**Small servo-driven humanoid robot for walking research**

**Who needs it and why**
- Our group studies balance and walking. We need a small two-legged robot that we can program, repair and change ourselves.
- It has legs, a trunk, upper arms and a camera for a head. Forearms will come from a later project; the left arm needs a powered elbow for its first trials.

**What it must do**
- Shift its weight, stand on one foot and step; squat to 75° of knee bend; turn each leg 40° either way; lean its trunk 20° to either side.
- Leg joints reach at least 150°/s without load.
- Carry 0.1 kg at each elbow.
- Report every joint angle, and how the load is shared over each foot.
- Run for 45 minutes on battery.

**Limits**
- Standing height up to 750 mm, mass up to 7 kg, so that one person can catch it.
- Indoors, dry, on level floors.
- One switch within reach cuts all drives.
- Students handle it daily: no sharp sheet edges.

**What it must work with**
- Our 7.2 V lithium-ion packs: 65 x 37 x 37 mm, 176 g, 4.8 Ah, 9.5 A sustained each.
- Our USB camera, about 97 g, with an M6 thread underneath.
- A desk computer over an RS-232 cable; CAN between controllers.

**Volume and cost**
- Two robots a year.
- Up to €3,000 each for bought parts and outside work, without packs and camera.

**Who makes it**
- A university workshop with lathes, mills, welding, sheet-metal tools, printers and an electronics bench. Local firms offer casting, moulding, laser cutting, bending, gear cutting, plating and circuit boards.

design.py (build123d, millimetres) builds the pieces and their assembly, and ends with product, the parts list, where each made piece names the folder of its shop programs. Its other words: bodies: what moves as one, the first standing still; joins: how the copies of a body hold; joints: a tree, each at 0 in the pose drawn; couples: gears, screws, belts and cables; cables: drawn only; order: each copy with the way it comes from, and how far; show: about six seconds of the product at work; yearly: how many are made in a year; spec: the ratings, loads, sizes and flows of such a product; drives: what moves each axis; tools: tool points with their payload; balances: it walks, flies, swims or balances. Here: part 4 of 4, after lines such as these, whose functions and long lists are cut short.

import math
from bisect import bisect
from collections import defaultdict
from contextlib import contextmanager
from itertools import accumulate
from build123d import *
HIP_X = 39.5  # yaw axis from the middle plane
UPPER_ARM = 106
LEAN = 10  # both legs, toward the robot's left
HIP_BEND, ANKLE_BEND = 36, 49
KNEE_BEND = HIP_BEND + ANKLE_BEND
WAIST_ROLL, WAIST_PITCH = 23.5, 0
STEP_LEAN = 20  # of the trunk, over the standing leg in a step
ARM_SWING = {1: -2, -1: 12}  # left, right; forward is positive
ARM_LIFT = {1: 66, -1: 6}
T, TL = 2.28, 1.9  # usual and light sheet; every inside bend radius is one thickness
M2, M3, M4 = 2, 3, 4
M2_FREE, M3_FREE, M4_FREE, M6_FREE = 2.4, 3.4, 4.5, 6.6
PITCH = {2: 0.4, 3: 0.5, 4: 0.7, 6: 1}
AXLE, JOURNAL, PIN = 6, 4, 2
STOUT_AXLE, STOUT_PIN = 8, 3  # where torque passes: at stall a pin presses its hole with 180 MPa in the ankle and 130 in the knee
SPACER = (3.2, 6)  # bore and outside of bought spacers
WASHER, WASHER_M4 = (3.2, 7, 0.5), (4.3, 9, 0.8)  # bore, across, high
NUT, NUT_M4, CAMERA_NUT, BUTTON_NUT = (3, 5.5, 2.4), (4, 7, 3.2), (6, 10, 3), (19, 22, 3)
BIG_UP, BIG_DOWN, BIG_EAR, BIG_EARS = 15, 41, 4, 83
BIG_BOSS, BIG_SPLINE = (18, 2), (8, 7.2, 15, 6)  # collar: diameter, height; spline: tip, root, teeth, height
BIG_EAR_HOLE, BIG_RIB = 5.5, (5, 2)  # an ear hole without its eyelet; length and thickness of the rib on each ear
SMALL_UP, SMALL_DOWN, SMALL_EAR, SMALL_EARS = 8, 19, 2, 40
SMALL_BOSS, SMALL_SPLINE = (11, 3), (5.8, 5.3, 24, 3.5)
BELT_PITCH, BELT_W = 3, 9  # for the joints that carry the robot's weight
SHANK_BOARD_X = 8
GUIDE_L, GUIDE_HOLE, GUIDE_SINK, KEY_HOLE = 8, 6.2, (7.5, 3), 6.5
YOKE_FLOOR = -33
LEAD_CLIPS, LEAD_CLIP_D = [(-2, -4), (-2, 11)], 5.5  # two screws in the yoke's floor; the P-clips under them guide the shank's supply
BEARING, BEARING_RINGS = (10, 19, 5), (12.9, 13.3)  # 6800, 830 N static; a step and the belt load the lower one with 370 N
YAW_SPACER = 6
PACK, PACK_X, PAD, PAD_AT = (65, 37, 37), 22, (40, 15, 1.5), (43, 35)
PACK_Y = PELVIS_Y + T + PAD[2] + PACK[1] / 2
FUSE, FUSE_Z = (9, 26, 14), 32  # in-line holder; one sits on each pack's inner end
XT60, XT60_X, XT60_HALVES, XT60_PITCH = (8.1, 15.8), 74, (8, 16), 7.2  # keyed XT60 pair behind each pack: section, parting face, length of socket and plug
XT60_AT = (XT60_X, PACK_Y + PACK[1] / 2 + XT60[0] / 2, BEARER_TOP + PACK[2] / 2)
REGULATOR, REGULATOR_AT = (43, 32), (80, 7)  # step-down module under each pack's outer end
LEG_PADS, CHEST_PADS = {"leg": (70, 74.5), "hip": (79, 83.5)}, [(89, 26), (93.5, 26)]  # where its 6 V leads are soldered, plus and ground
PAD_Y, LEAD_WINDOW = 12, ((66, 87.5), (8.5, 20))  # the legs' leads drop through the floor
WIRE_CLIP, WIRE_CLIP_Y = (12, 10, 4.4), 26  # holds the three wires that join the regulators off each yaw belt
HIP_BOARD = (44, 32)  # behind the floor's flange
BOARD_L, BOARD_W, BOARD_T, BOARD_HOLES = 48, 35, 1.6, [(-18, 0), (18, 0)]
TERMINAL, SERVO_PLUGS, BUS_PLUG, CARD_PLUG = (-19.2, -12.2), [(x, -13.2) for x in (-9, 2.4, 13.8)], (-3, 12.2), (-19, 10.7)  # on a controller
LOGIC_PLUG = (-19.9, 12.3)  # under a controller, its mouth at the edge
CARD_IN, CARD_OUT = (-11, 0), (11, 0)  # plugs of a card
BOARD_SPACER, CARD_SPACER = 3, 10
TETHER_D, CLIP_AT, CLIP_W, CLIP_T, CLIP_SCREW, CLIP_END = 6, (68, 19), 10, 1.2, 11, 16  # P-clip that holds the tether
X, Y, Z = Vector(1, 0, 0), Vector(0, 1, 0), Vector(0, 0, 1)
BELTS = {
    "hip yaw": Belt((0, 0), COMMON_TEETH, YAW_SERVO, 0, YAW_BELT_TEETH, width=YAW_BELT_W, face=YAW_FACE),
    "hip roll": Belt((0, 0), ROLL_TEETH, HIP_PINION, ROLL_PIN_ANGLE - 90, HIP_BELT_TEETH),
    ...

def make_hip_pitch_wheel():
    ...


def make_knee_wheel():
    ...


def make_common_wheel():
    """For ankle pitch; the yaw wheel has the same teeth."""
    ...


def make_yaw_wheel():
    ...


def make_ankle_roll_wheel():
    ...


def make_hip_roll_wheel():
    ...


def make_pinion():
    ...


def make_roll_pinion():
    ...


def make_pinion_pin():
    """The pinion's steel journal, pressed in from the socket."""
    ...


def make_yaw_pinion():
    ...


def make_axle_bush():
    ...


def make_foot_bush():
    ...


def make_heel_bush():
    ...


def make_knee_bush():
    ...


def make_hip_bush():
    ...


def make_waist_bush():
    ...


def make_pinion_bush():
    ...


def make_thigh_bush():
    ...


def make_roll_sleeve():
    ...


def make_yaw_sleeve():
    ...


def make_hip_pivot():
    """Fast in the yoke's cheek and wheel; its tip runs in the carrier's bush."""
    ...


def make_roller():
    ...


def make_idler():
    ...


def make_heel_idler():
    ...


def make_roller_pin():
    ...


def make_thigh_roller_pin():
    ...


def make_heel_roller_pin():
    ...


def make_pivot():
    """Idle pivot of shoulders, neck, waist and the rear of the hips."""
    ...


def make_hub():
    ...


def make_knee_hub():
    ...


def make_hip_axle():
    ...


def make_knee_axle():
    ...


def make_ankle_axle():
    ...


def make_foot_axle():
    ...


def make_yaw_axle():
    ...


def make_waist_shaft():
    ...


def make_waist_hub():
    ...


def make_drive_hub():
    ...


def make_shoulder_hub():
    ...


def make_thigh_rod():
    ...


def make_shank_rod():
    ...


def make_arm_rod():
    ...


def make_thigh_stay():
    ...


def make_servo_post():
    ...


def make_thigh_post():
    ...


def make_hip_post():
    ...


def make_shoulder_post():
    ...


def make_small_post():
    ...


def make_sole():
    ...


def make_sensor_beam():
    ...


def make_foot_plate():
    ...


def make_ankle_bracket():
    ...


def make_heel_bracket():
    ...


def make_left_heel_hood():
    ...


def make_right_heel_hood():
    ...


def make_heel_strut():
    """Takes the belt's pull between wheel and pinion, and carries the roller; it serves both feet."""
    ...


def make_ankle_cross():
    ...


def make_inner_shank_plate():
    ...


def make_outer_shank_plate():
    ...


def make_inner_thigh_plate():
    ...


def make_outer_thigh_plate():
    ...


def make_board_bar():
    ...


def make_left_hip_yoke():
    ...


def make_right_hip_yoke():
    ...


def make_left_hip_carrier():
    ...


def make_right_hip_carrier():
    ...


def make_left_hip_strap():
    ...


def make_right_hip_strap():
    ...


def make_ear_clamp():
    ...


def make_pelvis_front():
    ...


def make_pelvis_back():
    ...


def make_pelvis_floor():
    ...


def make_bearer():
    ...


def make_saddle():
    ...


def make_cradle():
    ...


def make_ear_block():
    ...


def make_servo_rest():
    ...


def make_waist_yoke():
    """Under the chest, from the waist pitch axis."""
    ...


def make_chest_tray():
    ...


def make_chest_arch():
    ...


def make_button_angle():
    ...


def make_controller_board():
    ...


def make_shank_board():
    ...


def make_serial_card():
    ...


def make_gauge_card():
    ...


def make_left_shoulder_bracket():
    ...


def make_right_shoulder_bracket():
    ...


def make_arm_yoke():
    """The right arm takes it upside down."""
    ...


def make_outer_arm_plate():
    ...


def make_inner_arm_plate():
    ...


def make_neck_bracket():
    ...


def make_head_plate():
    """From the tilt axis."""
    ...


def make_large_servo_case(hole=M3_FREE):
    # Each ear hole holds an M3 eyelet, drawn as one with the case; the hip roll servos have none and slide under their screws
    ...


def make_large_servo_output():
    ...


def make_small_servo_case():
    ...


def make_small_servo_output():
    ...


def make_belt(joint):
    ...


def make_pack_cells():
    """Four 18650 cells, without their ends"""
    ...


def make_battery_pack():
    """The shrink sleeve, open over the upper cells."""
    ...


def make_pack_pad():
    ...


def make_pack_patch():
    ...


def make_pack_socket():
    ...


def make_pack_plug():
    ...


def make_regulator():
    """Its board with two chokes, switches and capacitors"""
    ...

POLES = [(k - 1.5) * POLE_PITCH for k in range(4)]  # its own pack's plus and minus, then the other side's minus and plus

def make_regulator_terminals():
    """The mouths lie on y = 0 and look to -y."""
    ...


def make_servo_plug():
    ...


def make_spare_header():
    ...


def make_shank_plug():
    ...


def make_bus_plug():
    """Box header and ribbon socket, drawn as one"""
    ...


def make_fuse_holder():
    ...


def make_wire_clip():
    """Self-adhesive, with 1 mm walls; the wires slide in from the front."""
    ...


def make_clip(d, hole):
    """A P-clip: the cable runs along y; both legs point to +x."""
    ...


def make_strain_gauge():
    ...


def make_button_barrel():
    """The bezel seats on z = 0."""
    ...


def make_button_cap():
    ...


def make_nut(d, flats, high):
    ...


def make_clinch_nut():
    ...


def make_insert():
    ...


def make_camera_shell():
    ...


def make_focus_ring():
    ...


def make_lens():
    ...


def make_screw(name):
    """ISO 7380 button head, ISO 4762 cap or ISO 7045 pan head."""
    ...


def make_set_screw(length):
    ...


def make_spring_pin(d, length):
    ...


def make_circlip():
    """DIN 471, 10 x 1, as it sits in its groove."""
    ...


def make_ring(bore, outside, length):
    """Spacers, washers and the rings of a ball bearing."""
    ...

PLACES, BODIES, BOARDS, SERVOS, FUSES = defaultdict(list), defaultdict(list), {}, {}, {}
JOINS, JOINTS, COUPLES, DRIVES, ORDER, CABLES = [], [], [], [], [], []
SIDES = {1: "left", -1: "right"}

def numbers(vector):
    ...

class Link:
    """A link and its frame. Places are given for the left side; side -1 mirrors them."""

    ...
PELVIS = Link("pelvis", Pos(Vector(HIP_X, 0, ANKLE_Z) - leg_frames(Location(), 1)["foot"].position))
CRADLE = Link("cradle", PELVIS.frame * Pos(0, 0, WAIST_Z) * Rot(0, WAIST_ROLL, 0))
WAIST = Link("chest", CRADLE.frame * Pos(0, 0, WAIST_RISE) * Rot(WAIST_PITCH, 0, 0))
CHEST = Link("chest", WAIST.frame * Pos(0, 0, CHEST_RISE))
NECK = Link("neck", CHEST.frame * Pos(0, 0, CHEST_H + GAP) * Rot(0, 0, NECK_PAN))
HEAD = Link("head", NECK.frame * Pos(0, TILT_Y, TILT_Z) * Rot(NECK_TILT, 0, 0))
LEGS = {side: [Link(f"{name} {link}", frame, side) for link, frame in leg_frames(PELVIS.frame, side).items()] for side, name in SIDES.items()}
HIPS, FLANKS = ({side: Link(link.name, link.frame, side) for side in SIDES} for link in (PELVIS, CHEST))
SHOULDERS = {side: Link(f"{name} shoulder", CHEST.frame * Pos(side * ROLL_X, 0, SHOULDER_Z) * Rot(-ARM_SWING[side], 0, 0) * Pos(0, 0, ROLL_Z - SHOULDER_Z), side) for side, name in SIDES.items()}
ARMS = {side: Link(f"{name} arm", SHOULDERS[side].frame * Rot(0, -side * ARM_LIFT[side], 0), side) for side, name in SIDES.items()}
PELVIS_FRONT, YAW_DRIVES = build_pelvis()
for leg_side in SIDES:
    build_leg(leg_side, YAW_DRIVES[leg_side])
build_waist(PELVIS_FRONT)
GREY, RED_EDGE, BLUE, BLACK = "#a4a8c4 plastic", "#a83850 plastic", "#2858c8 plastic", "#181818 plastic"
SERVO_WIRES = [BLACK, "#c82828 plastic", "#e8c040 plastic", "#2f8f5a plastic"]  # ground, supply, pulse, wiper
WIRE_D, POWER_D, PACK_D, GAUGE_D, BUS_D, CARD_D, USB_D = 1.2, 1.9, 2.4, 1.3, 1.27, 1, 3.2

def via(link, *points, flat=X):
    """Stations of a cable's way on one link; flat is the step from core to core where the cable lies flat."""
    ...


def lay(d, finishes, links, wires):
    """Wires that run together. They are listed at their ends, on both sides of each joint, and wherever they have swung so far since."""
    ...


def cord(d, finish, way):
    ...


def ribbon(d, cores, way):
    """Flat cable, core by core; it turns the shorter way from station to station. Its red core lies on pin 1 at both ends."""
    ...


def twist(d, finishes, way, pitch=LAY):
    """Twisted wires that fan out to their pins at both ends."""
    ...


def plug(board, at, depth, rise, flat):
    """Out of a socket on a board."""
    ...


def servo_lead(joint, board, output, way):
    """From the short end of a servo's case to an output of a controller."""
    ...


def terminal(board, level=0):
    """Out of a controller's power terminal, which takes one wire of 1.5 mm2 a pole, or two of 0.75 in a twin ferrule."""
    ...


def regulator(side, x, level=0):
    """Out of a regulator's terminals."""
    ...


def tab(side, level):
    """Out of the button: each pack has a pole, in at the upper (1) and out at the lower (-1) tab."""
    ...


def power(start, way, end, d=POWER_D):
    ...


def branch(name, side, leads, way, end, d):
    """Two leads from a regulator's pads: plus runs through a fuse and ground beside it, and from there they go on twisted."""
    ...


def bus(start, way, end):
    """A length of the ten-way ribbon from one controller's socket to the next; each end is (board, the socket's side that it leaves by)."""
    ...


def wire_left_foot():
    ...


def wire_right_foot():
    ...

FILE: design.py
def wire_leg(side):
    carrier, yoke, thigh, shank, _, foot = LEGS[side]
    hips, name, leg, hip = HIPS[side], SIDES[side], ("leg", side), ("hip", side)
    first, last = (0, 2)[::side]  # a shank's inner and outer plug, a hip's outer and inner one
    at_knee, at_hip = [SHANK_BOARD_X + side * x for x, _ in SERVO_PLUGS], [HIP_BOARD[0] - side * x for x, _ in SERVO_PLUGS]
    servo_lead(f"{name} knee", leg, first, via(shank, (-16, -13, 94), (-18.5, -2, 98), (-19.3, 12, 96), (-19, 25, 94), (-19.5, 35, 88), (-18, 34, 72), (at_knee[first], 35.5, 76)))
    servo_lead(f"{name} ankle pitch", leg, 1, via(shank, (-12, 16, 1), (4, 20, -2), (28, 30, 1), (36, 36, 20), (38, 33, 50), (24, 35, 64), (at_knee[1] + 1, 36, 78)))
    servo_lead(f"{name} ankle roll", leg, last, via(foot, (57, 104, 12), (62, 78, 0), (66, 20, -8), (78, -20, -8), (75, -56, -12), (58, -65, -7), (50, -48, 2), (66, -34, 6), (68, -10, 20), (63, 18, 30))
               + via(shank, (48, 44, 14), (42, 38, 30), (41, 34, 56), (30, 35, 68), (at_knee[last] + 1, 36, 79)))
    servo_lead(f"{name} hip roll", hip, first, via(carrier, (66, 27, 4), (68, 6, 3), (66, -6, 18), (60, -3, 28)) + via(hips, (96, 12, -11), (99, 30, -11), (98, 58, -14), (82, 72, -16), (at_hip[first] + 6, 80, -15)))
    servo_lead(f"{name} hip yaw", hip, last, via(hips, (18.5, 58, 47), (18, 74, 45), (15, 85, 34), (14, 86, 8), (18, 86, -7), (at_hip[last] - 4, 84, -9)))
    servo_lead(f"{name} hip pitch", hip, 1, via(thigh, (-17, -26, 66), (-18, -20, 82)) + via(yoke, (-23, -14, -33), (-28, -10, -20)) + via(carrier, (-28, -4, 0))
               + via(hips, (11, 4, -14), (11, 20, -11.5), (11, 45, -11.5), (17, 62, -11.5), (20, 78, -16), (20, 86, -34), (32, 90, -46), (at_hip[1], 88, -34), (at_hip[1], 85, -14)))  # the loop is slack for yaw and pitch
    leads = {board: [[(x, PAD_Y, T + BOARD_SPACER), (x, PAD_Y, 0), (x, PAD_Y + 6, -5.2), (x + 1, PAD_Y + 13, -5.4)] for x in pads] for board, pads in LEG_PADS.items()}
    branch("hip", side, leads["hip"], {1: via(hips, (85, 82, -9), (72, 87, -9), (63, 85, -3)), -1: via(hips, (85, 86, -7), (66, 94, -5), (42, 94, -7), (27, 89, -6))}[side], terminal(hip), PACK_D)
    to_leg = via(hips, (66, 78, -5), (50, 76, -4), (32, 66, -5), (19, 54, -8), (17, 34, -10), (16, 23, -11), (11, 19, -21)) + via(carrier, (-32, 14, 2))
    clips = [(x - CLIP_SCREW, y + s, YOKE_FLOOR - CLIP_T - LEAD_CLIP_D / 2) for (x, y), ends in zip(LEAD_CLIPS[::-1], ((13, 0), (0, -9))) for s in ends]
    to_leg += via(yoke, (-30, 22, -18), (-26, 33, -27), (-18, 33, -36), *clips) + via(thigh, (-23, -15, 83), (-23, -22, 66), (-22, -24, 44), (-18, -23, 34))
    to_leg += via(shank, (-2, 32, 112), (26, 33, 114), (43, 32, 112), (46, 29, 97))  # slack for the knee to straighten
    branch("leg", side, leads["leg"], to_leg + {1: via(shank, (43, 22, 84), (32, 11, 81), (23, 11, 92), (12, 12, 91), (4, 15, 81), (-5, 15, 81)), -1: via(shank, (43, 23, 85), (35, 17, 80))}[side], terminal(leg), PACK_D)


def wire_bus():
    """The bus runs from shank to shank, through every controller."""
    down = lambda hips: via(hips, (40, 100, 27), (32, 116, 16), (18, 116, -4), (9, 96, -8.5), (8, 66, -8.5), (8, 30, -8.5), (7.5, 2, -8.5), (7, -10, -14))  # the loop is slack for the hip's whole range
    carrier, yoke, thigh, shank = LEGS[1][:4]
    bus((("hip", 1), -1), down(HIPS[1]) + via(carrier, (-31, -16, 6), flat=Y) + via(yoke, (-26, -22, -24), (-20, -23, -35), flat=Y) + via(thigh, (-7, -20, 79), (-6, -27, 62), (-6, -26, 30), (-5, -27, 22))
        + via(shank, (-3, 15, 128), (2, 4, 129)), (("leg", 1), 1))
    carrier, yoke, thigh, shank = LEGS[-1][:4]
    bus((("hip", -1), -1), down(HIPS[-1]) + via(carrier, (-31, -16, 6), flat=Y) + via(yoke, (-27, -22, -24), (-18, -23, -36), flat=Y) + via(thigh, (4, -20, 80), flat=X - Y)
        + via(thigh, (12, -27, 62), (12, -27, 30), (12, -27, 22)) + via(shank, (11, 15, 128), (11, 4, 129)), (("leg", -1), 1))
    arch = via(HIPS[1], (46, 100, 62), (45, 106, 78), (44, 92, 88), (42, 78, 74), (41, 66, 58), (41, 44, 57))  # slack for the waist to roll to the right
    bus((("hip", 1), 1), arch + via(HIPS[1], (46, 27, 60), (60, 27, 72)) + via(CHEST, (52, 29, -6), (54, 29, 12)) + via(CHEST, (62, 27, 25), (72, 21, 26), flat=Z), (("arm", 1), 1))
    bus((("arm", 1), -1), via(CHEST, (68, -8, 27), (61, -6, 36), flat=Z) + via(CHEST, (54, 0, 47), flat=X + Z) + via(CHEST, (41, 0, 50), flat=Y + Z) + via(CHEST, (37, -3, 35), (37, -4, 23)), ("master", -1))
    bus(("master", 1), via(CHEST, (36, 19, 24), flat=X + Y) + via(CHEST, (32, 24, 32), flat=X - Y) + via(CHEST, (22, 28, 25), flat=Y) + via(CHEST, (16, 24, 9), (8, 17, 7), flat=X - Y)
        + via(CHEST, (0, 14, 18), (-26, 12, 34), flat=Y) + via(CHEST, (-52, 3, 44), flat=Y + Z) + via(CHEST, (-66, -5, 36), flat=Z), (("arm", -1), -1))
    bus((("arm", -1), 1), via(CHEST, (-72, 20, 32), flat=Z) + via(CHEST, (-70, 28, 26), flat=X + Z) + via(CHEST, (-70, 29, 10), (-68, 29, -10), (-65, 22, -17)), ("waist", 1))
    bus((("hip", -1), 1), via(HIPS[-1], (43, 88, 60), (41, 66, 58), (41, 44, 57), (37, 27, 62), (33, 23, 93)) + via(CHEST, (-61, 7, -36), (-65, -5, -26)), ("waist", -1))


def wire_body():
    servo_lead("right shoulder pitch", ("arm", -1), 0, via(CHEST, (-43, -2, 94), (-33, -6, 76), (-42, -12, 62), (-59, -18, 59), (-71, -30, 56), (-78, -44, 46)))
    servo_lead("left shoulder pitch", ("arm", 1), 2, via(CHEST, (42, -2, 94), (35, -6, 76), (44, -12, 62), (62, -16, 60), (73, -30, 58), (79, -44, 50)))
    servo_lead("neck pan", ("arm", -1), 2, via(CHEST, (-22, -4, 63), (-46, -8, 54), (-66, -16, 53), (-73, -33, 46), (-74, -36, 30), (-78, -45, 20)))
    roof = lambda side: via(SHOULDERS[side], (-8, -8, 14), (-17, -5, 15)) + via(FLANKS[side], (84, 0, 108), (73, 9, 108), (70, 12, 96), (70, 14, 86), (62, 25, 80), (64, 27, 66), (76, 10, 61), (81, -17, 60), (87, -32, 56))  # slack behind the pitch servo
    servo_lead("right shoulder roll", ("arm", -1), 1, roof(-1) + via(CHEST, (-88, -38, 42), (-85, -45, 31)))
    servo_lead("left shoulder roll", ("arm", 1), 1, roof(1) + via(CHEST, (88, -38, 46), (85, -45, 36)))
    servo_lead("neck tilt", ("arm", 1), 0, via(NECK, (-4, -23, 13), (10, -26, 8)) + via(CHEST, (24, -19, 100), (46, -4, 99), (58, 10, 103), (62, 12, 94), (59, 14, 86), (53, 36, 84), (52, 40, 66), (57, 18, 62),  # slack for the neck to pan
                                                                                     (64, 11, 50), (68, -8, 48), (73, -30, 46), (74, -38, 34), (78, -48, 25)))
    lay(6, ["#58b888 plastic"], [NECK.name] * 2, [[NECK.point((-1, y, 13)) for y in (-21, -26)]])
    servo_lead("waist pitch", "waist", 0, via(CRADLE, (-32, -29, 45), (-42, -35, 47)) + via(CHEST, (-52, -42, -19), (-58, -46, -11)))
    servo_lead("waist roll", "waist", 1, via(PELVIS, (-1, 76, 80), (-6, 88, 88), (-18, 86, 94), (-14, 66, 88), (-14, 48, 88))  # slack to pass the rolling cradle
               + via(CHEST, (-49, 3, -43), (-62, -20, -28), (-68, -38, -21), (-70, -48, -14)))
    servo_lead("left elbow", "waist", 2, via(ARMS[1], (-12, -9, -121), (-13, -14, -104), (-13, -9, -84), (-13, 0, -66), (-13, 4, -40), (-13, 6, -28)) + via(SHOULDERS[1], (6, 10, -32), (-10, 22, -34))
               + via(CHEST, (92, 28, 36), (76, 30, -1), (40, 36, -3), (-40, 33, 0), (-77, 33, -14), (-82, 0, -20), (-82, -36, -21), (-82, -49, -15)))
    power(terminal("waist", 1), via(CHEST, (-55, -33, -1), (-68, -28, 1), (-74, -27, 8), (-74, -27, 30), (-75, -33, 44)), terminal(("arm", -1)))
    power(terminal("master", 1), via(CHEST, (30, -37, 4), (50, -30, 2), (70, -35, 4)), terminal(("arm", 1)))
    ribbon(CARD_D, 8, plug("master", CARD_PLUG, 2, 7, Y) + via(CHEST, (14, 4, 18), (13, 0, 26), (24, -5, 29), flat=Y) + plug("Serial card", CARD_IN, 2, 7, Y)[::-1])


def wire_supply(side):
    """Pack, fuse, keyed plug, one pole of the button, regulator; and from there to the chest's boards.
    The left side's wires bow backward over the yaw servo, as slack for the waist to roll to the right"""
    hips, (x, y, z), fuse_x = HIPS[side], XT60_AT, PACK_X - FUSE[0] / 2
    socket, plug_end = ([via(hips, (end - way * 1.5, y, z + pole * side * XT60_PITCH / 2), (end + way * 7, y, z + pole * side * XT60_PITCH / 2)) for pole in (1, -1)]
                        for end, way in ((x - XT60_HALVES[0], -1), (x + XT60_HALVES[1], 1)))
    cord(PACK_D, BLUE, via(hips, (22, 11, 48), (15.5, 10, 50), (fuse_x, -4, 54), (fuse_x, -4, FUSE_Z + FUSE[2] / 2)))
    cord(PACK_D, BLUE, via(hips, (fuse_x, PACK_Y + FUSE[1] / 2, FUSE_Z), (fuse_x + 1, 26, FUSE_Z + 1), (36, 25, 35)) + socket[0][::-1])
    cord(PACK_D, BLACK, via(hips, (22, 10, 48), (17, 12, 48), (17.5, 22, 46), (24, 27, 43), (36, 26, 39)) + socket[1][::-1])
    cord(PACK_D, BLACK, plug_end[1] + via(hips, (105, 20, 24)) + regulator(side, POLES[1])[::-1])
    for level, start in ((1, plug_end[0] + via(hips, (106, 28, 45), (100, 29, 56), (82, 29, 52), (62, 29, 49))), (-1, regulator(side, POLES[0], 1) + via(hips, (110, 10 - 4 * side, 15), (109, 20, 23), (98, 25, 23), (58, 24.5, 22), (51, 29.5, 30), (52, 29.5, 44)))):
        out = 1.3 * level
        cord(PACK_D, BLUE, start + {1: via(PELVIS, (54, 30 + out, 54), (55, 38 + out, 62 - out), (57, 68 + out, 66 - out), (57, 72 + out, 84 + out)) + via(CHEST, (34, 52 + out, -6 + out), (18, 40 + out, 3), (-28, 36 + out, 8), (-38, 26, 19 + 2 * level)),
                                    -1: via(PELVIS, (-52, 31 + out, 56), (-50, 34 + out, 92)) + via(CHEST, (-54, 38 + out, -14), (-40, 39 + out, 8), (-48, 30, 19 + 2 * level))}[side] + tab(side, level)[::-1])
    to_chest = {1: via(PELVIS, (65, 34, 60), (66, 66, 62), (66, 64, 76)) + via(CHEST, (36, 33, -14), (16, 32, -1), (6, 25, 6), (3, 0, 5), (3, -19, 4), (10, -33, 6)),
                -1: via(PELVIS, (-63, 32, 62), (-56, 28, 90)) + via(CHEST, (-52, 14, -28), (-51, -14.5, -24), (-48, -34, -18))}
    leads = [[(*at, T + BOARD_SPACER + BOARD_T), (at[0] + 10, at[1] + 2, 11), (at[0] + 12, at[1] + 4, z)] for at, z in zip(CHEST_PADS, (19, 25))]
    branch("chest", side, leads, via(hips, (45, 33.5, 30), (46, 34, 42), (60, 34, 50)) + to_chest[side], terminal({1: "master", -1: "waist"}[side], -1), POWER_D)


def wire_regulators():
    """Under the floor, each pack's plus runs on to the other regulator's second input, with the common ground between them. The logic's supply starts at the left one."""
    for k, finish in enumerate((BLUE, BLACK, BLUE)):
        halves, lane = [], (k - 1) * PACK_D
        for side, pole in zip(SIDES, ((0, 3), (2, 2), (3, 0))[k]):
            y = REGULATOR_AT[1] + side * POLES[pole]
            halves.append(regulator(side, POLES[pole], -1) + via(HIPS[side], (110, y, 5), (110, (y + lane) / 2, -3), (102, lane, -7), (88, lane, -2.2), (62 + lane, lane, -2.2), (60 + lane, WIRE_CLIP_Y + lane, -2.2),
                                                                 *[(x, WIRE_CLIP_Y + lane, -2.2) for x in (HIP_X, 28)], (14, 19 + lane, -2.2)))
        cord(PACK_D, finish, halves[0] + halves[1][::-1])
    (middle, *_), half, (x, y) = FUSES["logic", 1], Z * FUSE[1] / 2, LOGIC_PLUG
    cord(POWER_D, BLUE, regulator(1, POLES[3], 1) + via(PELVIS, (108, 23, 4), (102, 38, -3), (101, 66, -4), (90, 80, -6), middle - half - Z * 8, middle - half))
    cord(WIRE_D, BLUE, via(PELVIS, middle + half, middle + half + Z * 12) + via(BOARDS["hip", 1], (x - 12, y, -1), (x - 3, y, -1)))


def wire_tethers():
    """The serial tether and the camera's lead trail on the floor to the computer."""
    floor = Link("right foot", Location())
    sheath = via(CHEST, *[(CLIP_AT[0], CLIP_AT[1] + y, TL + CLIP_T + TETHER_D / 2) for y in (-11, -7, 0, 14)], flat=X * CARD_D)  # through the clip
    twist(CARD_D, SERVO_WIRES[:3], plug("Serial card", CARD_OUT, 2, 8, Y * CARD_D) + via(CHEST, (57, -9, 30), (66, -11, 18), (68, -2, 7)) + sheath[:2])
    cord(TETHER_D, "#77747e plastic", sheath[1:] + via(CHEST, (76, 50, -4)) + via(PELVIS, (112, 60, 40), (108, 60, 4)) + via(floor, (142, 60, 190), (176, 92, 106), (230, 130, 46), (282, 160, 3), (330, 120, 3), (356, 110, 3)))
    cord(USB_D, "#e8dcd8 plastic", via(HEAD, (-1, -8, 42), (0, 2, 42), (0, 16, 34)) + via(CHEST, (22, 34, 92), (36, 40, 60), (56, 56, 0)) + via(PELVIS, (92, 84, 30), (84, 90, -60))
         + via(floor, (92, 112, 96), (122, 70, 48), (162, 50, 12), (207, 0, 1.6), (251, -21, 1.6), (330, -10, 1.6)))


for leg_side in SIDES:
    wire_leg(leg_side)
    wire_supply(leg_side)
wire_regulators()
wire_left_foot()
wire_right_foot()
wire_bus()
wire_body()
wire_tethers()


if __name__ == "__main__":
    assembly = Compound(children=[
        *[place * piece for piece in [make_pelvis_floor()] for place in PLACES["Pelvis floor"]],  # Pelvis floor
        *[place * piece for piece in [make_bearer()] for place in PLACES["Bearer"]],  # Bearer
        *[place * piece for piece in [make_ring(BEARING_RINGS[1], *BEARING[1:])] for place in PLACES["Bearing outer ring"]],  # Bearing outer ring
        *[place * piece for piece in [make_ring(BEARING[0], BEARING_RINGS[0], BEARING[2])] for place in PLACES["Bearing inner ring"]],  # Bearing inner ring
        *[place * piece for piece in [make_yaw_sleeve()] for place in PLACES["Yaw sleeve"]],  # Yaw sleeve
        *[place * piece for piece in [make_controller_board()] for place in PLACES["Controller board"]],  # Controller board
        *[place * piece for piece in [make_servo_plug()] for place in PLACES["Servo plug"]],  # Servo plug
        *[place * piece for piece in [make_spare_header()] for place in PLACES["Spare header"]],  # Spare header
        *[place * piece for piece in [make_bus_plug()] for place in PLACES["Bus plug"]],  # Bus plug
        *[place * piece for piece in [make_regulator()] for place in PLACES["Regulator"]],  # Regulator
        *[place * piece for piece in [make_regulator_terminals()] for place in PLACES["Regulator terminals"]],  # Regulator terminals
        *[place * piece for piece in [make_pelvis_front()] for place in PLACES["Pelvis front"]],  # Pelvis front
        *[place * piece for piece in [make_axle_bush()] for place in PLACES["Axle bush"]],  # Axle bush
        *[place * piece for piece in [make_pelvis_back()] for place in PLACES["Pelvis back"]],  # Pelvis back
        *[place * piece for piece in [make_large_servo_case()] for place in PLACES["Large servo case"]],  # Large servo case
        *[place * piece for piece in [make_large_servo_output()] for place in PLACES["Large servo output"]],  # Large servo output
        *[place * piece for piece in [make_large_servo_case(BIG_EAR_HOLE)] for place in PLACES["Hip servo case"]],  # Hip servo case
        *[place * piece for piece in [make_large_servo_output()] for place in PLACES["Hip servo output"]],  # Hip servo output
        *[place * piece for piece in [make_yaw_pinion()] for place in PLACES["Yaw pinion"]],  # Yaw pinion
        *[place * piece for piece in [make_inner_shank_plate()] for place in PLACES["Inner shank plate"]],  # Inner shank plate
        *[place * piece for piece in [make_servo_post()] for place in PLACES["Servo post"]],  # Servo post
        *[place * piece for piece in [make_shank_rod()] for place in PLACES["Shank rod"]],  # Shank rod
        *[place * piece for piece in [make_pinion()] for place in PLACES["Pinion"]],  # Pinion
        *[place * piece for piece in [make_roll_pinion()] for place in PLACES["Roll pinion"]],  # Roll pinion
        *[place * piece for piece in [make_pinion_pin()] for place in PLACES["Pinion pin"]],  # Pinion pin
        *[place * piece for piece in [make_board_bar()] for place in PLACES["Board bar"]],  # Board bar
        *[place * piece for piece in [make_shank_board()] for place in PLACES["Shank board"]],  # Shank board
        *[place * piece for piece in [make_shank_plug()] for place in PLACES["Shank plug"]],  # Shank plug
        *[place * piece for piece in [make_ankle_cross()] for place in PLACES["Ankle cross"]],  # Ankle cross
        *[place * piece for piece in [make_foot_axle()] for place in PLACES["Foot axle"]],  # Foot axle
        *[place * piece for piece in [make_ankle_axle()] for place in PLACES["Ankle axle"]],  # Ankle axle
        *[place * piece for piece in [make_roll_sleeve()] for place in PLACES["Roll sleeve"]],  # Roll sleeve
        *[place * piece for piece in [make_ankle_bracket()] for place in PLACES["Ankle bracket"]],  # Ankle bracket
        *[place * piece for piece in [make_foot_bush()] for place in PLACES["Foot bush"]],  # Foot bush
        *[place * piece for piece in [make_heel_bracket()] for place in PLACES["Heel bracket"]],  # Heel bracket
        *[place * piece for piece in [make_heel_bush()] for place in PLACES["Heel bush"]],  # Heel bush
        *[place * piece for piece in [make_heel_strut()] for place in PLACES["Heel strut"]],  # Heel strut
        *[place * piece for piece in [make_pinion_bush()] for place in PLACES["Pinion bush"]],  # Pinion bush
        *[place * piece for piece in [make_roller_pin()] for place in PLACES["Roller pin"]],  # Roller pin
        *[place * piece for piece in [make_idler()] for place in PLACES["Idler"]],  # Idler
        *[place * piece for piece in [make_heel_roller_pin()] for place in PLACES["Heel roller pin"]],  # Heel roller pin
        *[place * piece for piece in [make_heel_idler()] for place in PLACES["Heel idler"]],  # Heel idler
        *[place * piece for piece in [make_thigh_roller_pin()] for place in PLACES["Thigh roller pin"]],  # Thigh roller pin
        *[place * piece for piece in [make_roller()] for place in PLACES["Roller"]],  # Roller
        *[place * piece for piece in [make_ankle_roll_wheel()] for place in PLACES["Ankle roll wheel"]],  # Ankle roll wheel
        *[place * piece for piece in [make_foot_plate()] for place in PLACES["Foot plate"]],  # Foot plate
        *[place * piece for piece in [make_gauge_card()] for place in PLACES["Gauge card"]],  # Gauge card
        *[place * piece for piece in [make_belt("ankle roll")] for place in PLACES["Ankle roll belt"]],  # Ankle roll belt
        *[place * piece for piece in [make_left_heel_hood()] for place in PLACES["Left heel hood"]],  # Left heel hood
        *[place * piece for piece in [make_sole()] for place in PLACES["Sole"]],  # Sole
        *[place * piece for piece in [make_sensor_beam()] for place in PLACES["Sensor beam"]],  # Sensor beam
        *[place * piece for piece in [make_strain_gauge()] for place in PLACES["Strain gauge"]],  # Strain gauge
        *[place * piece for piece in [make_knee_axle()] for place in PLACES["Knee axle"]],  # Knee axle
        *[place * piece for piece in [make_belt("ankle pitch")] for place in PLACES["Ankle pitch belt"]],  # Ankle pitch belt
        *[place * piece for piece in [make_common_wheel()] for place in PLACES["Common wheel"]],  # Common wheel
        *[place * piece for piece in [make_belt("knee")] for place in PLACES["Knee belt"]],  # Knee belt
        *[place * piece for piece in [make_knee_wheel()] for place in PLACES["Knee wheel"]],  # Knee wheel
        *[place * piece for piece in [make_knee_bush()] for place in PLACES["Knee bush"]],  # Knee bush
        *[place * piece for piece in [make_knee_hub()] for place in PLACES["Knee hub"]],  # Knee hub
        *[place * piece for piece in [make_outer_shank_plate()] for place in PLACES["Outer shank plate"]],  # Outer shank plate
        *[place * piece for piece in [make_inner_thigh_plate()] for place in PLACES["Inner thigh plate"]],  # Inner thigh plate
        *[place * piece for piece in [make_thigh_post()] for place in PLACES["Thigh post"]],  # Thigh post
        *[place * piece for piece in [make_thigh_rod()] for place in PLACES["Thigh rod"]],  # Thigh rod
        *[place * piece for piece in [make_thigh_stay()] for place in PLACES["Thigh stay"]],  # Thigh stay
        *[place * piece for piece in [make_left_hip_yoke()] for place in PLACES["Left hip yoke"]],  # Left hip yoke
        *[place * piece for piece in [make_hip_roll_wheel()] for place in PLACES["Hip roll wheel"]],  # Hip roll wheel
        *[place * piece for piece in [make_hip_bush()] for place in PLACES["Hip bush"]],  # Hip bush
        *[place * piece for piece in [make_hip_pitch_wheel()] for place in PLACES["Hip pitch wheel"]],  # Hip pitch wheel
        *[place * piece for piece in [make_belt("hip pitch")] for place in PLACES["Hip pitch belt"]],  # Hip pitch belt
        *[place * piece for piece in [make_hip_axle()] for place in PLACES["Hip axle"]],  # Hip axle
        *[place * piece for piece in [make_outer_thigh_plate()] for place in PLACES["Outer thigh plate"]],  # Outer thigh plate
        *[place * piece for piece in [make_thigh_bush()] for place in PLACES["Thigh bush"]],  # Thigh bush
        *[place * piece for piece in [make_hub()] for place in PLACES["Hub"]],  # Hub
        *[place * piece for piece in [make_belt("hip roll")] for place in PLACES["Hip roll belt"]],  # Hip roll belt
        *[place * piece for piece in [make_left_hip_carrier()] for place in PLACES["Left hip carrier"]],  # Left hip carrier
        *[place * piece for piece in [make_yaw_axle()] for place in PLACES["Yaw axle"]],  # Yaw axle
        *[place * piece for piece in [make_yaw_wheel()] for place in PLACES["Yaw wheel"]],  # Yaw wheel
        *[place * piece for piece in [make_circlip()] for place in PLACES["Circlip"]],  # Circlip
        *[place * piece for piece in [make_hip_post()] for place in PLACES["Hip post"]],  # Hip post
        *[place * piece for piece in [make_ear_clamp()] for place in PLACES["Ear clamp"]],  # Ear clamp
        *[place * piece for piece in [make_hip_pivot()] for place in PLACES["Hip pivot"]],  # Hip pivot
        *[place * piece for piece in [make_pivot()] for place in PLACES["Pivot"]],  # Pivot
        *[place * piece for piece in [make_left_hip_strap()] for place in PLACES["Left hip strap"]],  # Left hip strap
        *[place * piece for piece in [make_belt("hip yaw")] for place in PLACES["Hip yaw belt"]],  # Hip yaw belt
        *[place * piece for piece in [make_right_heel_hood()] for place in PLACES["Right heel hood"]],  # Right heel hood
        *[place * piece for piece in [make_right_hip_yoke()] for place in PLACES["Right hip yoke"]],  # Right hip yoke
        *[place * piece for piece in [make_right_hip_carrier()] for place in PLACES["Right hip carrier"]],  # Right hip carrier
        *[place * piece for piece in [make_right_hip_strap()] for place in PLACES["Right hip strap"]],  # Right hip strap
        *[place * piece for piece in [make_cradle()] for place in PLACES["Cradle"]],  # Cradle
        *[place * piece for piece in [make_waist_bush()] for place in PLACES["Waist bush"]],  # Waist bush
        *[place * piece for piece in [make_saddle()] for place in PLACES["Saddle"]],  # Saddle
        *[place * piece for piece in [make_servo_rest()] for place in PLACES["Servo rest"]],  # Servo rest
        *[place * piece for piece in [make_ear_block()] for place in PLACES["Ear block"]],  # Ear block
        *[place * piece for piece in [make_waist_shaft()] for place in PLACES["Waist shaft"]],  # Waist shaft
        *[place * piece for piece in [make_chest_tray()] for place in PLACES["Chest tray"]],  # Chest tray
        *[place * piece for piece in [make_waist_yoke()] for place in PLACES["Waist yoke"]],  # Waist yoke
        *[place * piece for piece in [make_serial_card()] for place in PLACES["Serial card"]],  # Serial card
        *[place * piece for piece in [make_clip(TETHER_D, M4_FREE)] for place in PLACES["Tether clip"]],  # Tether clip
        *[place * piece for piece in [make_clip(LEAD_CLIP_D, M3_FREE)] for place in PLACES["Lead clip"]],  # Lead clip
        *[place * piece for piece in [make_button_angle()] for place in PLACES["Button angle"]],  # Button angle
        *[place * piece for piece in [make_button_barrel()] for place in PLACES["Button barrel"]],  # Button barrel
        *[place * piece for piece in [make_button_cap()] for place in PLACES["Button cap"]],  # Button cap
        *[place * piece for piece in [make_chest_arch()] for place in PLACES["Chest arch"]],  # Chest arch
        *[place * piece for piece in [make_small_servo_case()] for place in PLACES["Small servo case"]],  # Small servo case
        *[place * piece for piece in [make_small_servo_output()] for place in PLACES["Small servo output"]],  # Small servo output
        *[place * piece for piece in [make_small_post()] for place in PLACES["Small post"]],  # Small post
        *[place * piece for piece in [make_shoulder_post()] for place in PLACES["Shoulder post"]],  # Shoulder post
        *[place * piece for piece in [make_left_shoulder_bracket()] for place in PLACES["Left shoulder bracket"]],  # Left shoulder bracket
        *[place * piece for piece in [make_shoulder_hub()] for place in PLACES["Shoulder hub"]],  # Shoulder hub
        *[place * piece for piece in [make_arm_yoke()] for place in PLACES["Arm yoke"]],  # Arm yoke
        *[place * piece for piece in [make_outer_arm_plate()] for place in PLACES["Outer arm plate"]],  # Outer arm plate
        *[place * piece for piece in [make_arm_rod()] for place in PLACES["Arm rod"]],  # Arm rod
        *[place * piece for piece in [make_inner_arm_plate()] for place in PLACES["Inner arm plate"]],  # Inner arm plate
        *[place * piece for piece in [make_drive_hub()] for place in PLACES["Drive hub"]],  # Drive hub
        *[place * piece for piece in [make_right_shoulder_bracket()] for place in PLACES["Right shoulder bracket"]],  # Right shoulder bracket
        *[place * piece for piece in [make_neck_bracket()] for place in PLACES["Neck bracket"]],  # Neck bracket
        *[place * piece for piece in [make_head_plate()] for place in PLACES["Head plate"]],  # Head plate
        *[place * piece for piece in [make_camera_shell()] for place in PLACES["Camera shell"]],  # Camera shell
        *[place * piece for piece in [make_focus_ring()] for place in PLACES["Focus ring"]],  # Focus ring
        *[place * piece for piece in [make_lens()] for place in PLACES["Lens"]],  # Lens
        *[place * piece for piece in [make_waist_hub()] for place in PLACES["Waist hub"]],  # Waist hub
        *[place * piece for piece in [make_pack_pad()] for place in PLACES["Pack pad"]],  # Pack pad
        *[place * piece for piece in [make_battery_pack()] for place in PLACES["Battery pack"]],  # Battery pack
        *[place * piece for piece in [make_pack_cells()] for place in PLACES["Pack cells"]],  # Pack cells
        *[place * piece for piece in [make_pack_patch()] for place in PLACES["Pack patch"]],  # Pack patch
        *[place * piece for piece in [make_pack_socket()] for place in PLACES["Pack socket"]],  # Pack socket
        *[place * piece for piece in [make_pack_plug()] for place in PLACES["Pack plug"]],  # Pack plug
        *[place * piece for piece in [make_fuse_holder()] for place in PLACES["Fuse holder"]],  # Fuse holder
        *[place * piece for piece in [make_fuse_holder()] for place in PLACES["Branch fuse"]],  # Branch fuse
        *[place * piece for piece in [make_fuse_holder()] for place in PLACES["Logic fuse"]],  # Logic fuse
        *[place * piece for piece in [make_wire_clip()] for place in PLACES["Wire clip"]],  # Wire clip
        *[place * piece for piece in [make_clinch_nut()] for place in PLACES["Clinch nut"]],  # Clinch nut
        *[place * piece for piece in [make_screw("ISO7380 M3x8")] for place in PLACES["Screw M3x8"]],  # Screw M3x8
        *[place * piece for piece in [make_ring(*SPACER, BOARD_SPACER)] for place in PLACES["Board spacer"]],  # Board spacer
        *[place * piece for piece in [make_screw("ISO7380 M3x10")] for place in PLACES["Screw M3x10"]],  # Screw M3x10
        *[place * piece for piece in [make_screw("ISO4762 M3x8")] for place in PLACES["Cap screw M3x8"]],  # Cap screw M3x8
        *[place * piece for piece in [make_ring(*SPACER, YAW_SPACER)] for place in PLACES["Servo spacer"]],  # Servo spacer
        *[place * piece for piece in [make_screw("ISO7380 M4x10")] for place in PLACES["Screw M4x10"]],  # Screw M4x10
        *[place * piece for piece in [make_screw("ISO7380 M3x16")] for place in PLACES["Screw M3x16"]],  # Screw M3x16
        *[place * piece for piece in [make_screw("ISO7380 M3x20")] for place in PLACES["Screw M3x20"]],  # Screw M3x20
        *[place * piece for piece in [make_screw("ISO7380 M3x22")] for place in PLACES["Screw M3x22"]],  # Screw M3x22
        *[place * piece for piece in [make_nut(*NUT)] for place in PLACES["Nut M3"]],  # Nut M3
        *[place * piece for piece in [make_set_screw(4)] for place in PLACES["Set screw M3x4"]],  # Set screw M3x4
        *[place * piece for piece in [make_set_screw(6)] for place in PLACES["Set screw M3x6"]],  # Set screw M3x6
        *[place * piece for piece in [make_spring_pin(STOUT_PIN, 12)] for place in PLACES["Spring pin 3x12"]],  # Spring pin 3x12
        *[place * piece for piece in [make_spring_pin(STOUT_PIN, 14)] for place in PLACES["Spring pin 3x14"]],  # Spring pin 3x14
        *[place * piece for piece in [make_spring_pin(STOUT_PIN, 24)] for place in PLACES["Spring pin 3x24"]],  # Spring pin 3x24
        *[place * piece for piece in [make_spring_pin(PIN, 14)] for place in PLACES["Spring pin 2x14"]],  # Spring pin 2x14
        *[place * piece for piece in [make_set_screw(10)] for place in PLACES["Set screw M3x10"]],  # Set screw M3x10
        *[place * piece for piece in [make_screw("ISO7380 M3x6")] for place in PLACES["Screw M3x6"]],  # Screw M3x6
        *[place * piece for piece in [make_ring(*SPACER, GUIDE_L)] for place in PLACES["Guide spacer"]],  # Guide spacer
        *[place * piece for piece in [make_ring(*WASHER)] for place in PLACES["Washer M3"]],  # Washer M3
        *[place * piece for piece in [make_screw("ISO7380 M3x14")] for place in PLACES["Screw M3x14"]],  # Screw M3x14
        *[place * piece for piece in [make_spring_pin(PIN, 10)] for place in PLACES["Spring pin 2x10"]],  # Spring pin 2x10
        *[place * piece for piece in [make_spring_pin(PIN, 24)] for place in PLACES["Spring pin 2x24"]],  # Spring pin 2x24
        *[place * piece for piece in [make_insert()] for place in PLACES["Insert"]],  # Insert
        *[place * piece for piece in [make_set_screw(3)] for place in PLACES["Set screw M3x3"]],  # Set screw M3x3
        *[place * piece for piece in [make_ring(M3, SPACER[1], CARD_SPACER)] for place in PLACES["Card spacer"]],  # Card spacer
        *[place * piece for piece in [make_screw("ISO7380 M3x12")] for place in PLACES["Screw M3x12"]],  # Screw M3x12
        *[place * piece for piece in [make_ring(*WASHER_M4)] for place in PLACES["Washer M4"]],  # Washer M4
        *[place * piece for piece in [make_nut(*NUT_M4)] for place in PLACES["Nut M4"]],  # Nut M4
        *[place * piece for piece in [make_nut(*BUTTON_NUT)] for place in PLACES["Button nut"]],  # Button nut
        *[place * piece for piece in [make_screw("ISO7045 M2x6")] for place in PLACES["Pan screw M2x6"]],  # Pan screw M2x6
        *[place * piece for piece in [make_screw("ISO4762 M2x20")] for place in PLACES["Cap screw M2x20"]],  # Cap screw M2x20
        *[place * piece for piece in [make_screw("ISO4762 M2x5")] for place in PLACES["Cap screw M2x5"]],  # Cap screw M2x5
        *[place * piece for piece in [make_screw("ISO4762 M2x10")] for place in PLACES["Cap screw M2x10"]],  # Cap screw M2x10
        *[place * piece for piece in [make_screw("ISO7380 M6x12")] for place in PLACES["Screw M6x12"]],  # Screw M6x12
        *[place * piece for piece in [make_nut(*CAMERA_NUT)] for place in PLACES["Nut M6"]],  # Nut M6
        *[place * piece for piece in [make_screw("ISO4762 M4x20")] for place in PLACES["Cap screw M4x20"]],  # Cap screw M4x20
    ])

MADE = {
    ("aluminium 6061-T6", "aluminium"): """Foot plate, Inner shank plate, Outer shank plate, Inner thigh plate, Outer thigh plate, Pelvis front, Pelvis back, Outer arm plate,
        Inner arm plate, Heel strut, Ankle bracket, Heel bracket, Ankle cross, Board bar, Bearer, Hip pitch wheel, Knee wheel, Common wheel, Ankle roll wheel, Hip roll wheel, Pinion, Yaw pinion,
        Roll pinion, Yaw wheel, Hub, Knee hub, Left hip strap, Right hip strap, Ear clamp, Hip post, Shoulder post, Small post, Roll sleeve, Yaw sleeve""",
    ("aluminium 5052-H32", "aluminium"): """Left heel hood, Right heel hood, Left hip yoke, Right hip yoke, Left hip carrier, Right hip carrier,
        Pelvis floor, Saddle, Cradle, Waist yoke, Chest tray, Chest arch, Button angle, Left shoulder bracket, Right shoulder bracket, Arm yoke, Neck bracket, Head plate""",
    ("stainless steel 303", "stainless steel"): "Foot axle, Ankle axle, Knee axle, Hip axle, Yaw axle, Waist shaft, Waist hub, Drive hub, Shoulder hub, Pivot, Hip pivot, Roller pin, Thigh roller pin, Heel roller pin, Pinion pin",
    ("phosphor bronze", "phosphor bronze"): "Axle bush, Foot bush, Heel bush, Knee bush, Hip bush, Waist bush, Pinion bush, Thigh bush",
    ("brass C360", "brass"): "Roller",
    ("acetal (POM)", "#e6e4ee plastic"): "Thigh rod, Shank rod, Arm rod, Thigh stay, Ear block, Servo rest",
    ("acetal (POM)", "black plastic"): "Servo post, Thigh post, Idler, Heel idler",
    ("acrylic", "clear"): "Sole, Sensor beam",
    ("FR4", "#4a5a28 plastic"): "Controller board, Shank board, Serial card, Gauge card",
}
STANDARDS = {"Screw": "ISO7380", "Cap screw": "ISO4762", "Pan screw": "ISO7045", "Set screw": "ISO4026"}
LARGE, SMALL = "hobby servo large 152 g, 66 x 30, 6 V, 2.4 N m, 4.3 A at stall", "hobby servo micro 20 g, 29 x 13, 6 V, 0.35 N m, 0.6 A at stall"
WIDE_TRAVEL = f"{LARGE}, 270 degrees of travel"

WEBCAM, BUTTON = "USB webcam 5 V 0.5 W with focus ring", "latching push switch 19 mm, two poles, 30 V 20 A"
BATTERY, PACK_PLUGS = "lithium-ion battery pack 7.2 V 4.8 Ah with protection and thermistor", "keyed connector pair XT60, 30 A"


def tapped(d, start, end, male=False, pitch=None):
    return [{"male": male, "d": d, "pitch": pitch or PITCH[d], "from": [0, 0, start], "to": [0, 0, end]}]


def output_thread(d, top, spline):
    return tapped(d, top + spline[3], top - 1.5)


BOUGHT = {
    **{f"{size} servo case": {"bought": name, "finish": "black plastic", "material": "ABS", "grams": 149} for size, name in (("Large", LARGE), ("Hip", WIDE_TRAVEL))},
    **{f"{size} servo output": {"bought": name, "finish": "brass", "material": "brass C360", "grams": 3, "threads": output_thread(M4, BIG_UP + BIG_BOSS[1], BIG_SPLINE)} for size, name in (("Large", LARGE), ("Hip", WIDE_TRAVEL))},
    "Small servo case": {"bought": SMALL, "finish": "black plastic", "material": "ABS", "grams": 19},
    "Small servo output": {"bought": SMALL, "finish": "brass", "material": "brass C360", "grams": 1, "threads": output_thread(M2, SMALL_UP + SMALL_BOSS[1], SMALL_SPLINE)},
    **{f"{joint.capitalize()} belt": {"bought": f"timing belt round-tooth 3 mm, {belt.width} wide, endless, {belt.teeth * BELT_PITCH:g} long, {belt.teeth} teeth", "finish": "#cfcab8 plastic", "material": "TPU", "grams": belt.width / 3} for joint, belt in BELTS.items()},
    "Battery pack": {"bought": BATTERY, "finish": "#f0a818 plastic", "material": "PVC", "grams": 6},
    "Pack cells": {"bought": BATTERY, "finish": "#9a9cb4 plastic", "material": "PVC", "grams": 170},
    "Pack pad": {"bought": "self-adhesive hook-and-loop pad 40 x 15", "finish": "white plastic", "material": "PA6", "grams": 0.7},
    "Pack patch": {"bought": "self-adhesive hook-and-loop pad 26 x 22", "finish": "white plastic", "material": "PA6", "grams": 0.5},
    "Pack socket": {"bought": PACK_PLUGS, "finish": "black plastic", "material": "PA6", "grams": 3},
    "Pack plug": {"bought": PACK_PLUGS, "finish": "black plastic", "material": "PA6", "grams": 4},
    **{name: {"bought": f"in-line holder with mini blade fuse {amps} A 32 V", "finish": "black plastic", "material": "PVC", "grams": 4} for name, amps in (("Fuse holder", 15), ("Branch fuse", 10), ("Logic fuse", 3))},
    "Wire clip": {"bought": "self-adhesive flat cable clip, nylon, for 8 x 2.4", "finish": "black plastic", "material": "PA6", "grams": 0.4},
    "Regulator": {"bought": "two-phase synchronous step-down module 6 V 40 A, low drop, with current limit and two battery inputs through ideal diodes", "finish": "#4a5a28 plastic", "material": "FR4", "grams": 32},
    "Regulator terminals": {"bought": "board screw terminal 5.08, four poles, 24 A", "finish": "#58b070 plastic", "material": "PA6", "grams": 5},
    "Servo plug": {"bought": "KK 254 right-angle header with crimp plug, four ways", "finish": "white plastic", "material": "PA6", "grams": 0.9},
    "Spare header": {"bought": "KK 254 right-angle header, four ways", "finish": "white plastic", "material": "PA6", "grams": 0.4},
    "Shank plug": {"bought": "KK 254 upright header with crimp plug, four ways", "finish": "white plastic", "material": "PA6", "grams": 0.9},
    "Bus plug": {"bought": "IDC box header 2 x 5 with ribbon socket", "finish": "#c4c0b4 plastic", "material": "PBT-GF30", "grams": 2.5},
    "Tether clip": {"bought": "nylon P-clip 6 mm, 10 wide, M4, black", "finish": "black plastic", "material": "PA6", "grams": 0.65, "flexible": True},
    "Lead clip": {"bought": "nylon P-clip 5.5 mm, 10 wide, M3, black", "finish": "black plastic", "material": "PA6", "grams": 0.6, "flexible": True},
    "Strain gauge": {"bought": "foil strain gauge pair 350 ohm, active and dummy", "finish": "#b06a20 plastic", "material": "PET", "grams": 0.1},
    "Button barrel": {"bought": BUTTON, "finish": "black plastic", "material": "PA6", "grams": 12, "threads": tapped(BUTTON_NUT[0], 0, -12, True, 1)},
    "Button cap": {"bought": BUTTON, "finish": "#d81820 plastic", "material": "PC", "grams": 3},
    "Button nut": {"bought": "panel nut M19 x 1", "finish": "black plastic", "material": "PA6", "grams": 1, "threads": tapped(BUTTON_NUT[0], 0, BUTTON_NUT[2], pitch=1)},
    "Camera shell": {"bought": WEBCAM, "finish": "white plastic", "material": "ABS", "grams": 90, "threads": tapped(6, 0, 8)},
    "Focus ring": {"bought": WEBCAM, "finish": "#e88a28 plastic", "material": "ABS", "grams": 4},
    "Lens": {"bought": WEBCAM, "finish": "black plastic", "material": "glass", "grams": 3},
    "Bearing inner ring": {"bought": "BEARING 6800"},
    "Bearing outer ring": {"bought": "BEARING 6800"},
    "Circlip": {"bought": "shaft circlip DIN 471 10 x 1, groove 9.6 x 1.1", "finish": "blackened spring steel", "material": "spring steel", "grams": 0.43},
    "Board spacer": {"bought": "round spacer M3 x 3, bore 3.2, outside 6, nylon", "finish": "white plastic", "material": "PA6", "grams": 0.1},
    "Servo spacer": {"bought": "aluminium round spacer M3 x 6, plain, outside 6", "finish": "aluminium", "material": "aluminium 6061-T6", "grams": 0.3},
    "Guide spacer": {"bought": "aluminium round spacer M3 x 8, plain, outside 6", "finish": "aluminium", "material": "aluminium 6061-T6", "grams": 0.4},
    "Card spacer": {"bought": "aluminium round spacer M3 x 10, threaded, outside 6", "finish": "aluminium", "material": "aluminium 6061-T6", "grams": 0.6, "threads": tapped(M3, 0, CARD_SPACER)},
    "Clinch nut": {"bought": "CLINCH M3"},
    "Insert": {"bought": "INSERT M3x4"},
    "Nut M3": {"bought": "ISO4032 M3"},
    "Nut M4": {"bought": "ISO4032 M4"},
    "Nut M6": {"bought": "ISO4035 M6"},
    "Washer M3": {"bought": "ISO7089 M3"},
    "Washer M4": {"bought": "ISO7089 M4"},
    **{name: {"bought": f"slotted spring pin ISO 8752 {name.split()[-1].replace('x', ' x ')}, heavy duty", "finish": "blackened steel", "material": "spring steel"} for name in PLACES if name.startswith("Spring pin")},
    **{name: {"bought": name.replace(kind, standard), "finish": "zinc steel"} for name in PLACES for kind, standard in STANDARDS.items() if name.startswith(kind)},
}
BOUGHT["Cap screw M3x8"]["finish"] = "blackened steel"


def legs(hip, knee, ankle, lean):
    """Both legs, in degrees from upright."""
    bends = {"hip pitch": hip - HIP_BEND, "knee": knee - KNEE_BEND, "ankle pitch": ankle - ANKLE_BEND}
    return {f"{name} {joint}": angle for side, name in SIDES.items() for joint, angle in {**bends, "hip roll": side * (lean - LEAN), "ankle roll": side * (LEAN - lean)}.items()}


def arms(swing, lift):
    return {f"{name} shoulder {joint}": angle for side, name in SIDES.items() for joint, angle in (("pitch", side * swing - ARM_SWING[side]), ("roll", lift - ARM_LIFT[side]))}


product = {
    "name": "Servo-driven research humanoid",
    "yearly": 2,
    "pieces": {**{name.strip(): {"folder": name.strip().lower().replace(" ", "_"), "material": material, "finish": finish} for (material, finish), names in MADE.items() for name in names.split(",")}, **BOUGHT},
    "bodies": dict(BODIES),
    "joins": JOINS,  # every screw that runs in metal is also set with medium thread-locker, which isn't listed
    "joints": JOINTS,
    "couples": COUPLES,
    # On one leg the trunk leans 20 degrees over that leg, and the hip roll then holds 2.6 N m, with the trunk upright 3.0; it is rated 3.49.
    # A step asks up to 2.4 N m of the ankle roll, and a deep squat that leans to one side up to 2.5 of the knee; they give 3.49 and 2.53.
    "drives": DRIVES,
    "tools": [{"on": f"Outer arm plate-{k}", "at": numbers(arm.point(Z * -UPPER_ARM)), "payload_kg": 0.1} for k, arm in enumerate(ARMS.values(), 1)],  # a forearm's weight at each elbow
    "balances": True,
    # Supply: two 7.2 V packs, 19 A sustained together. Each has its own protection, a 15 A fuse and a keyed XT60 plug.
    # Wires of 1.5 mm2 take each pack's plus through one pole of the red button, which cuts every drive, to both step-down regulators; their ideal diodes let the packs share any load.
    # One wire is soldered to each of the button's four tabs.
    # Servo rails: 6 V and 40 A a side. A large servo draws 2.6 A at its working torque and 4.3 A at stall, a small one 0.6 A: at most 36.8 A on the right and 27.6 on the left.
    # Each rail has three branches with a 10 A fuse each: 1.5 mm2 to the hip board and 1.5 mm2 to the shank board (7.8 A at working torque, 12.9 at stall),
    # and 0.75 mm2 to the master and the left arm board, or to the waist board and the right arm board.
    # Each servo has a 3.15 A fuse, which passes a start and opens on a jam before the 4 A contact of its plug overheats.
    # Standing on one leg takes about 9 A. Moves start on ramps; the controllers read each servo's current off its wiper, and ease off before the packs give more than 19 A.
    # Logic rail: the packs' own 7.2 V, 1.6 A, taken ahead of the left regulator through a 3 A fuse to the left hip board, and on along the ribbon's four outer cores.
    # On each board it feeds 47 uF and an LF50 for 5 V through a diode; through a second one the 6 V rail stands in. A sag of a servo rail can't reset a controller.
    # Shank boards: knee, ankle pitch, ankle roll, and over an eight-way ribbon the foot's gauge card with its four beams.
    # Hip boards: hip yaw, roll and pitch. Waist board: waist roll and pitch, left elbow. Arm boards: shoulder pitch and roll, with neck pan (right) or tilt (left).
    # Each servo's four wires bring ground, supply and pulse, and take back its potentiometer's wiper. There are no brakes and no fans.
    # The ten-way ribbon carries the CAN bus through all eight boards, each with a TVS array at its header; the master's serial card has the tether. The camera takes 5 V from its own USB lead.
    "cables": CABLES,
    "order": ORDER,
    "show": [
        {"move": {**legs(8, 16, 8, 0), **arms(0, 12), "waist roll": -WAIST_ROLL}, "seconds": 1.3},
        {"move": {**arms(50, 20), "neck pan": 50, "neck tilt": 30, "waist pitch": 10, "left elbow": 60}, "seconds": 1},
        {"move": {**legs(20, 40, 20, -10), **arms(-50, 60), "waist roll": -WAIST_ROLL - STEP_LEAN, "neck pan": -50, "waist pitch": 0}, "seconds": 1.3},
        {"move": {"left hip pitch": 50 - HIP_BEND, "left knee": 80 - KNEE_BEND, "left ankle pitch": 30 - ANKLE_BEND, "left hip yaw": 10, "right hip yaw": -10}, "seconds": 1},
        {"move": {joint["name"]: 0 for joint in JOINTS if "range" in joint}, "seconds": 1.4},
    ],
    "spec": {"grams": 5500, "volts": 7.2},
}
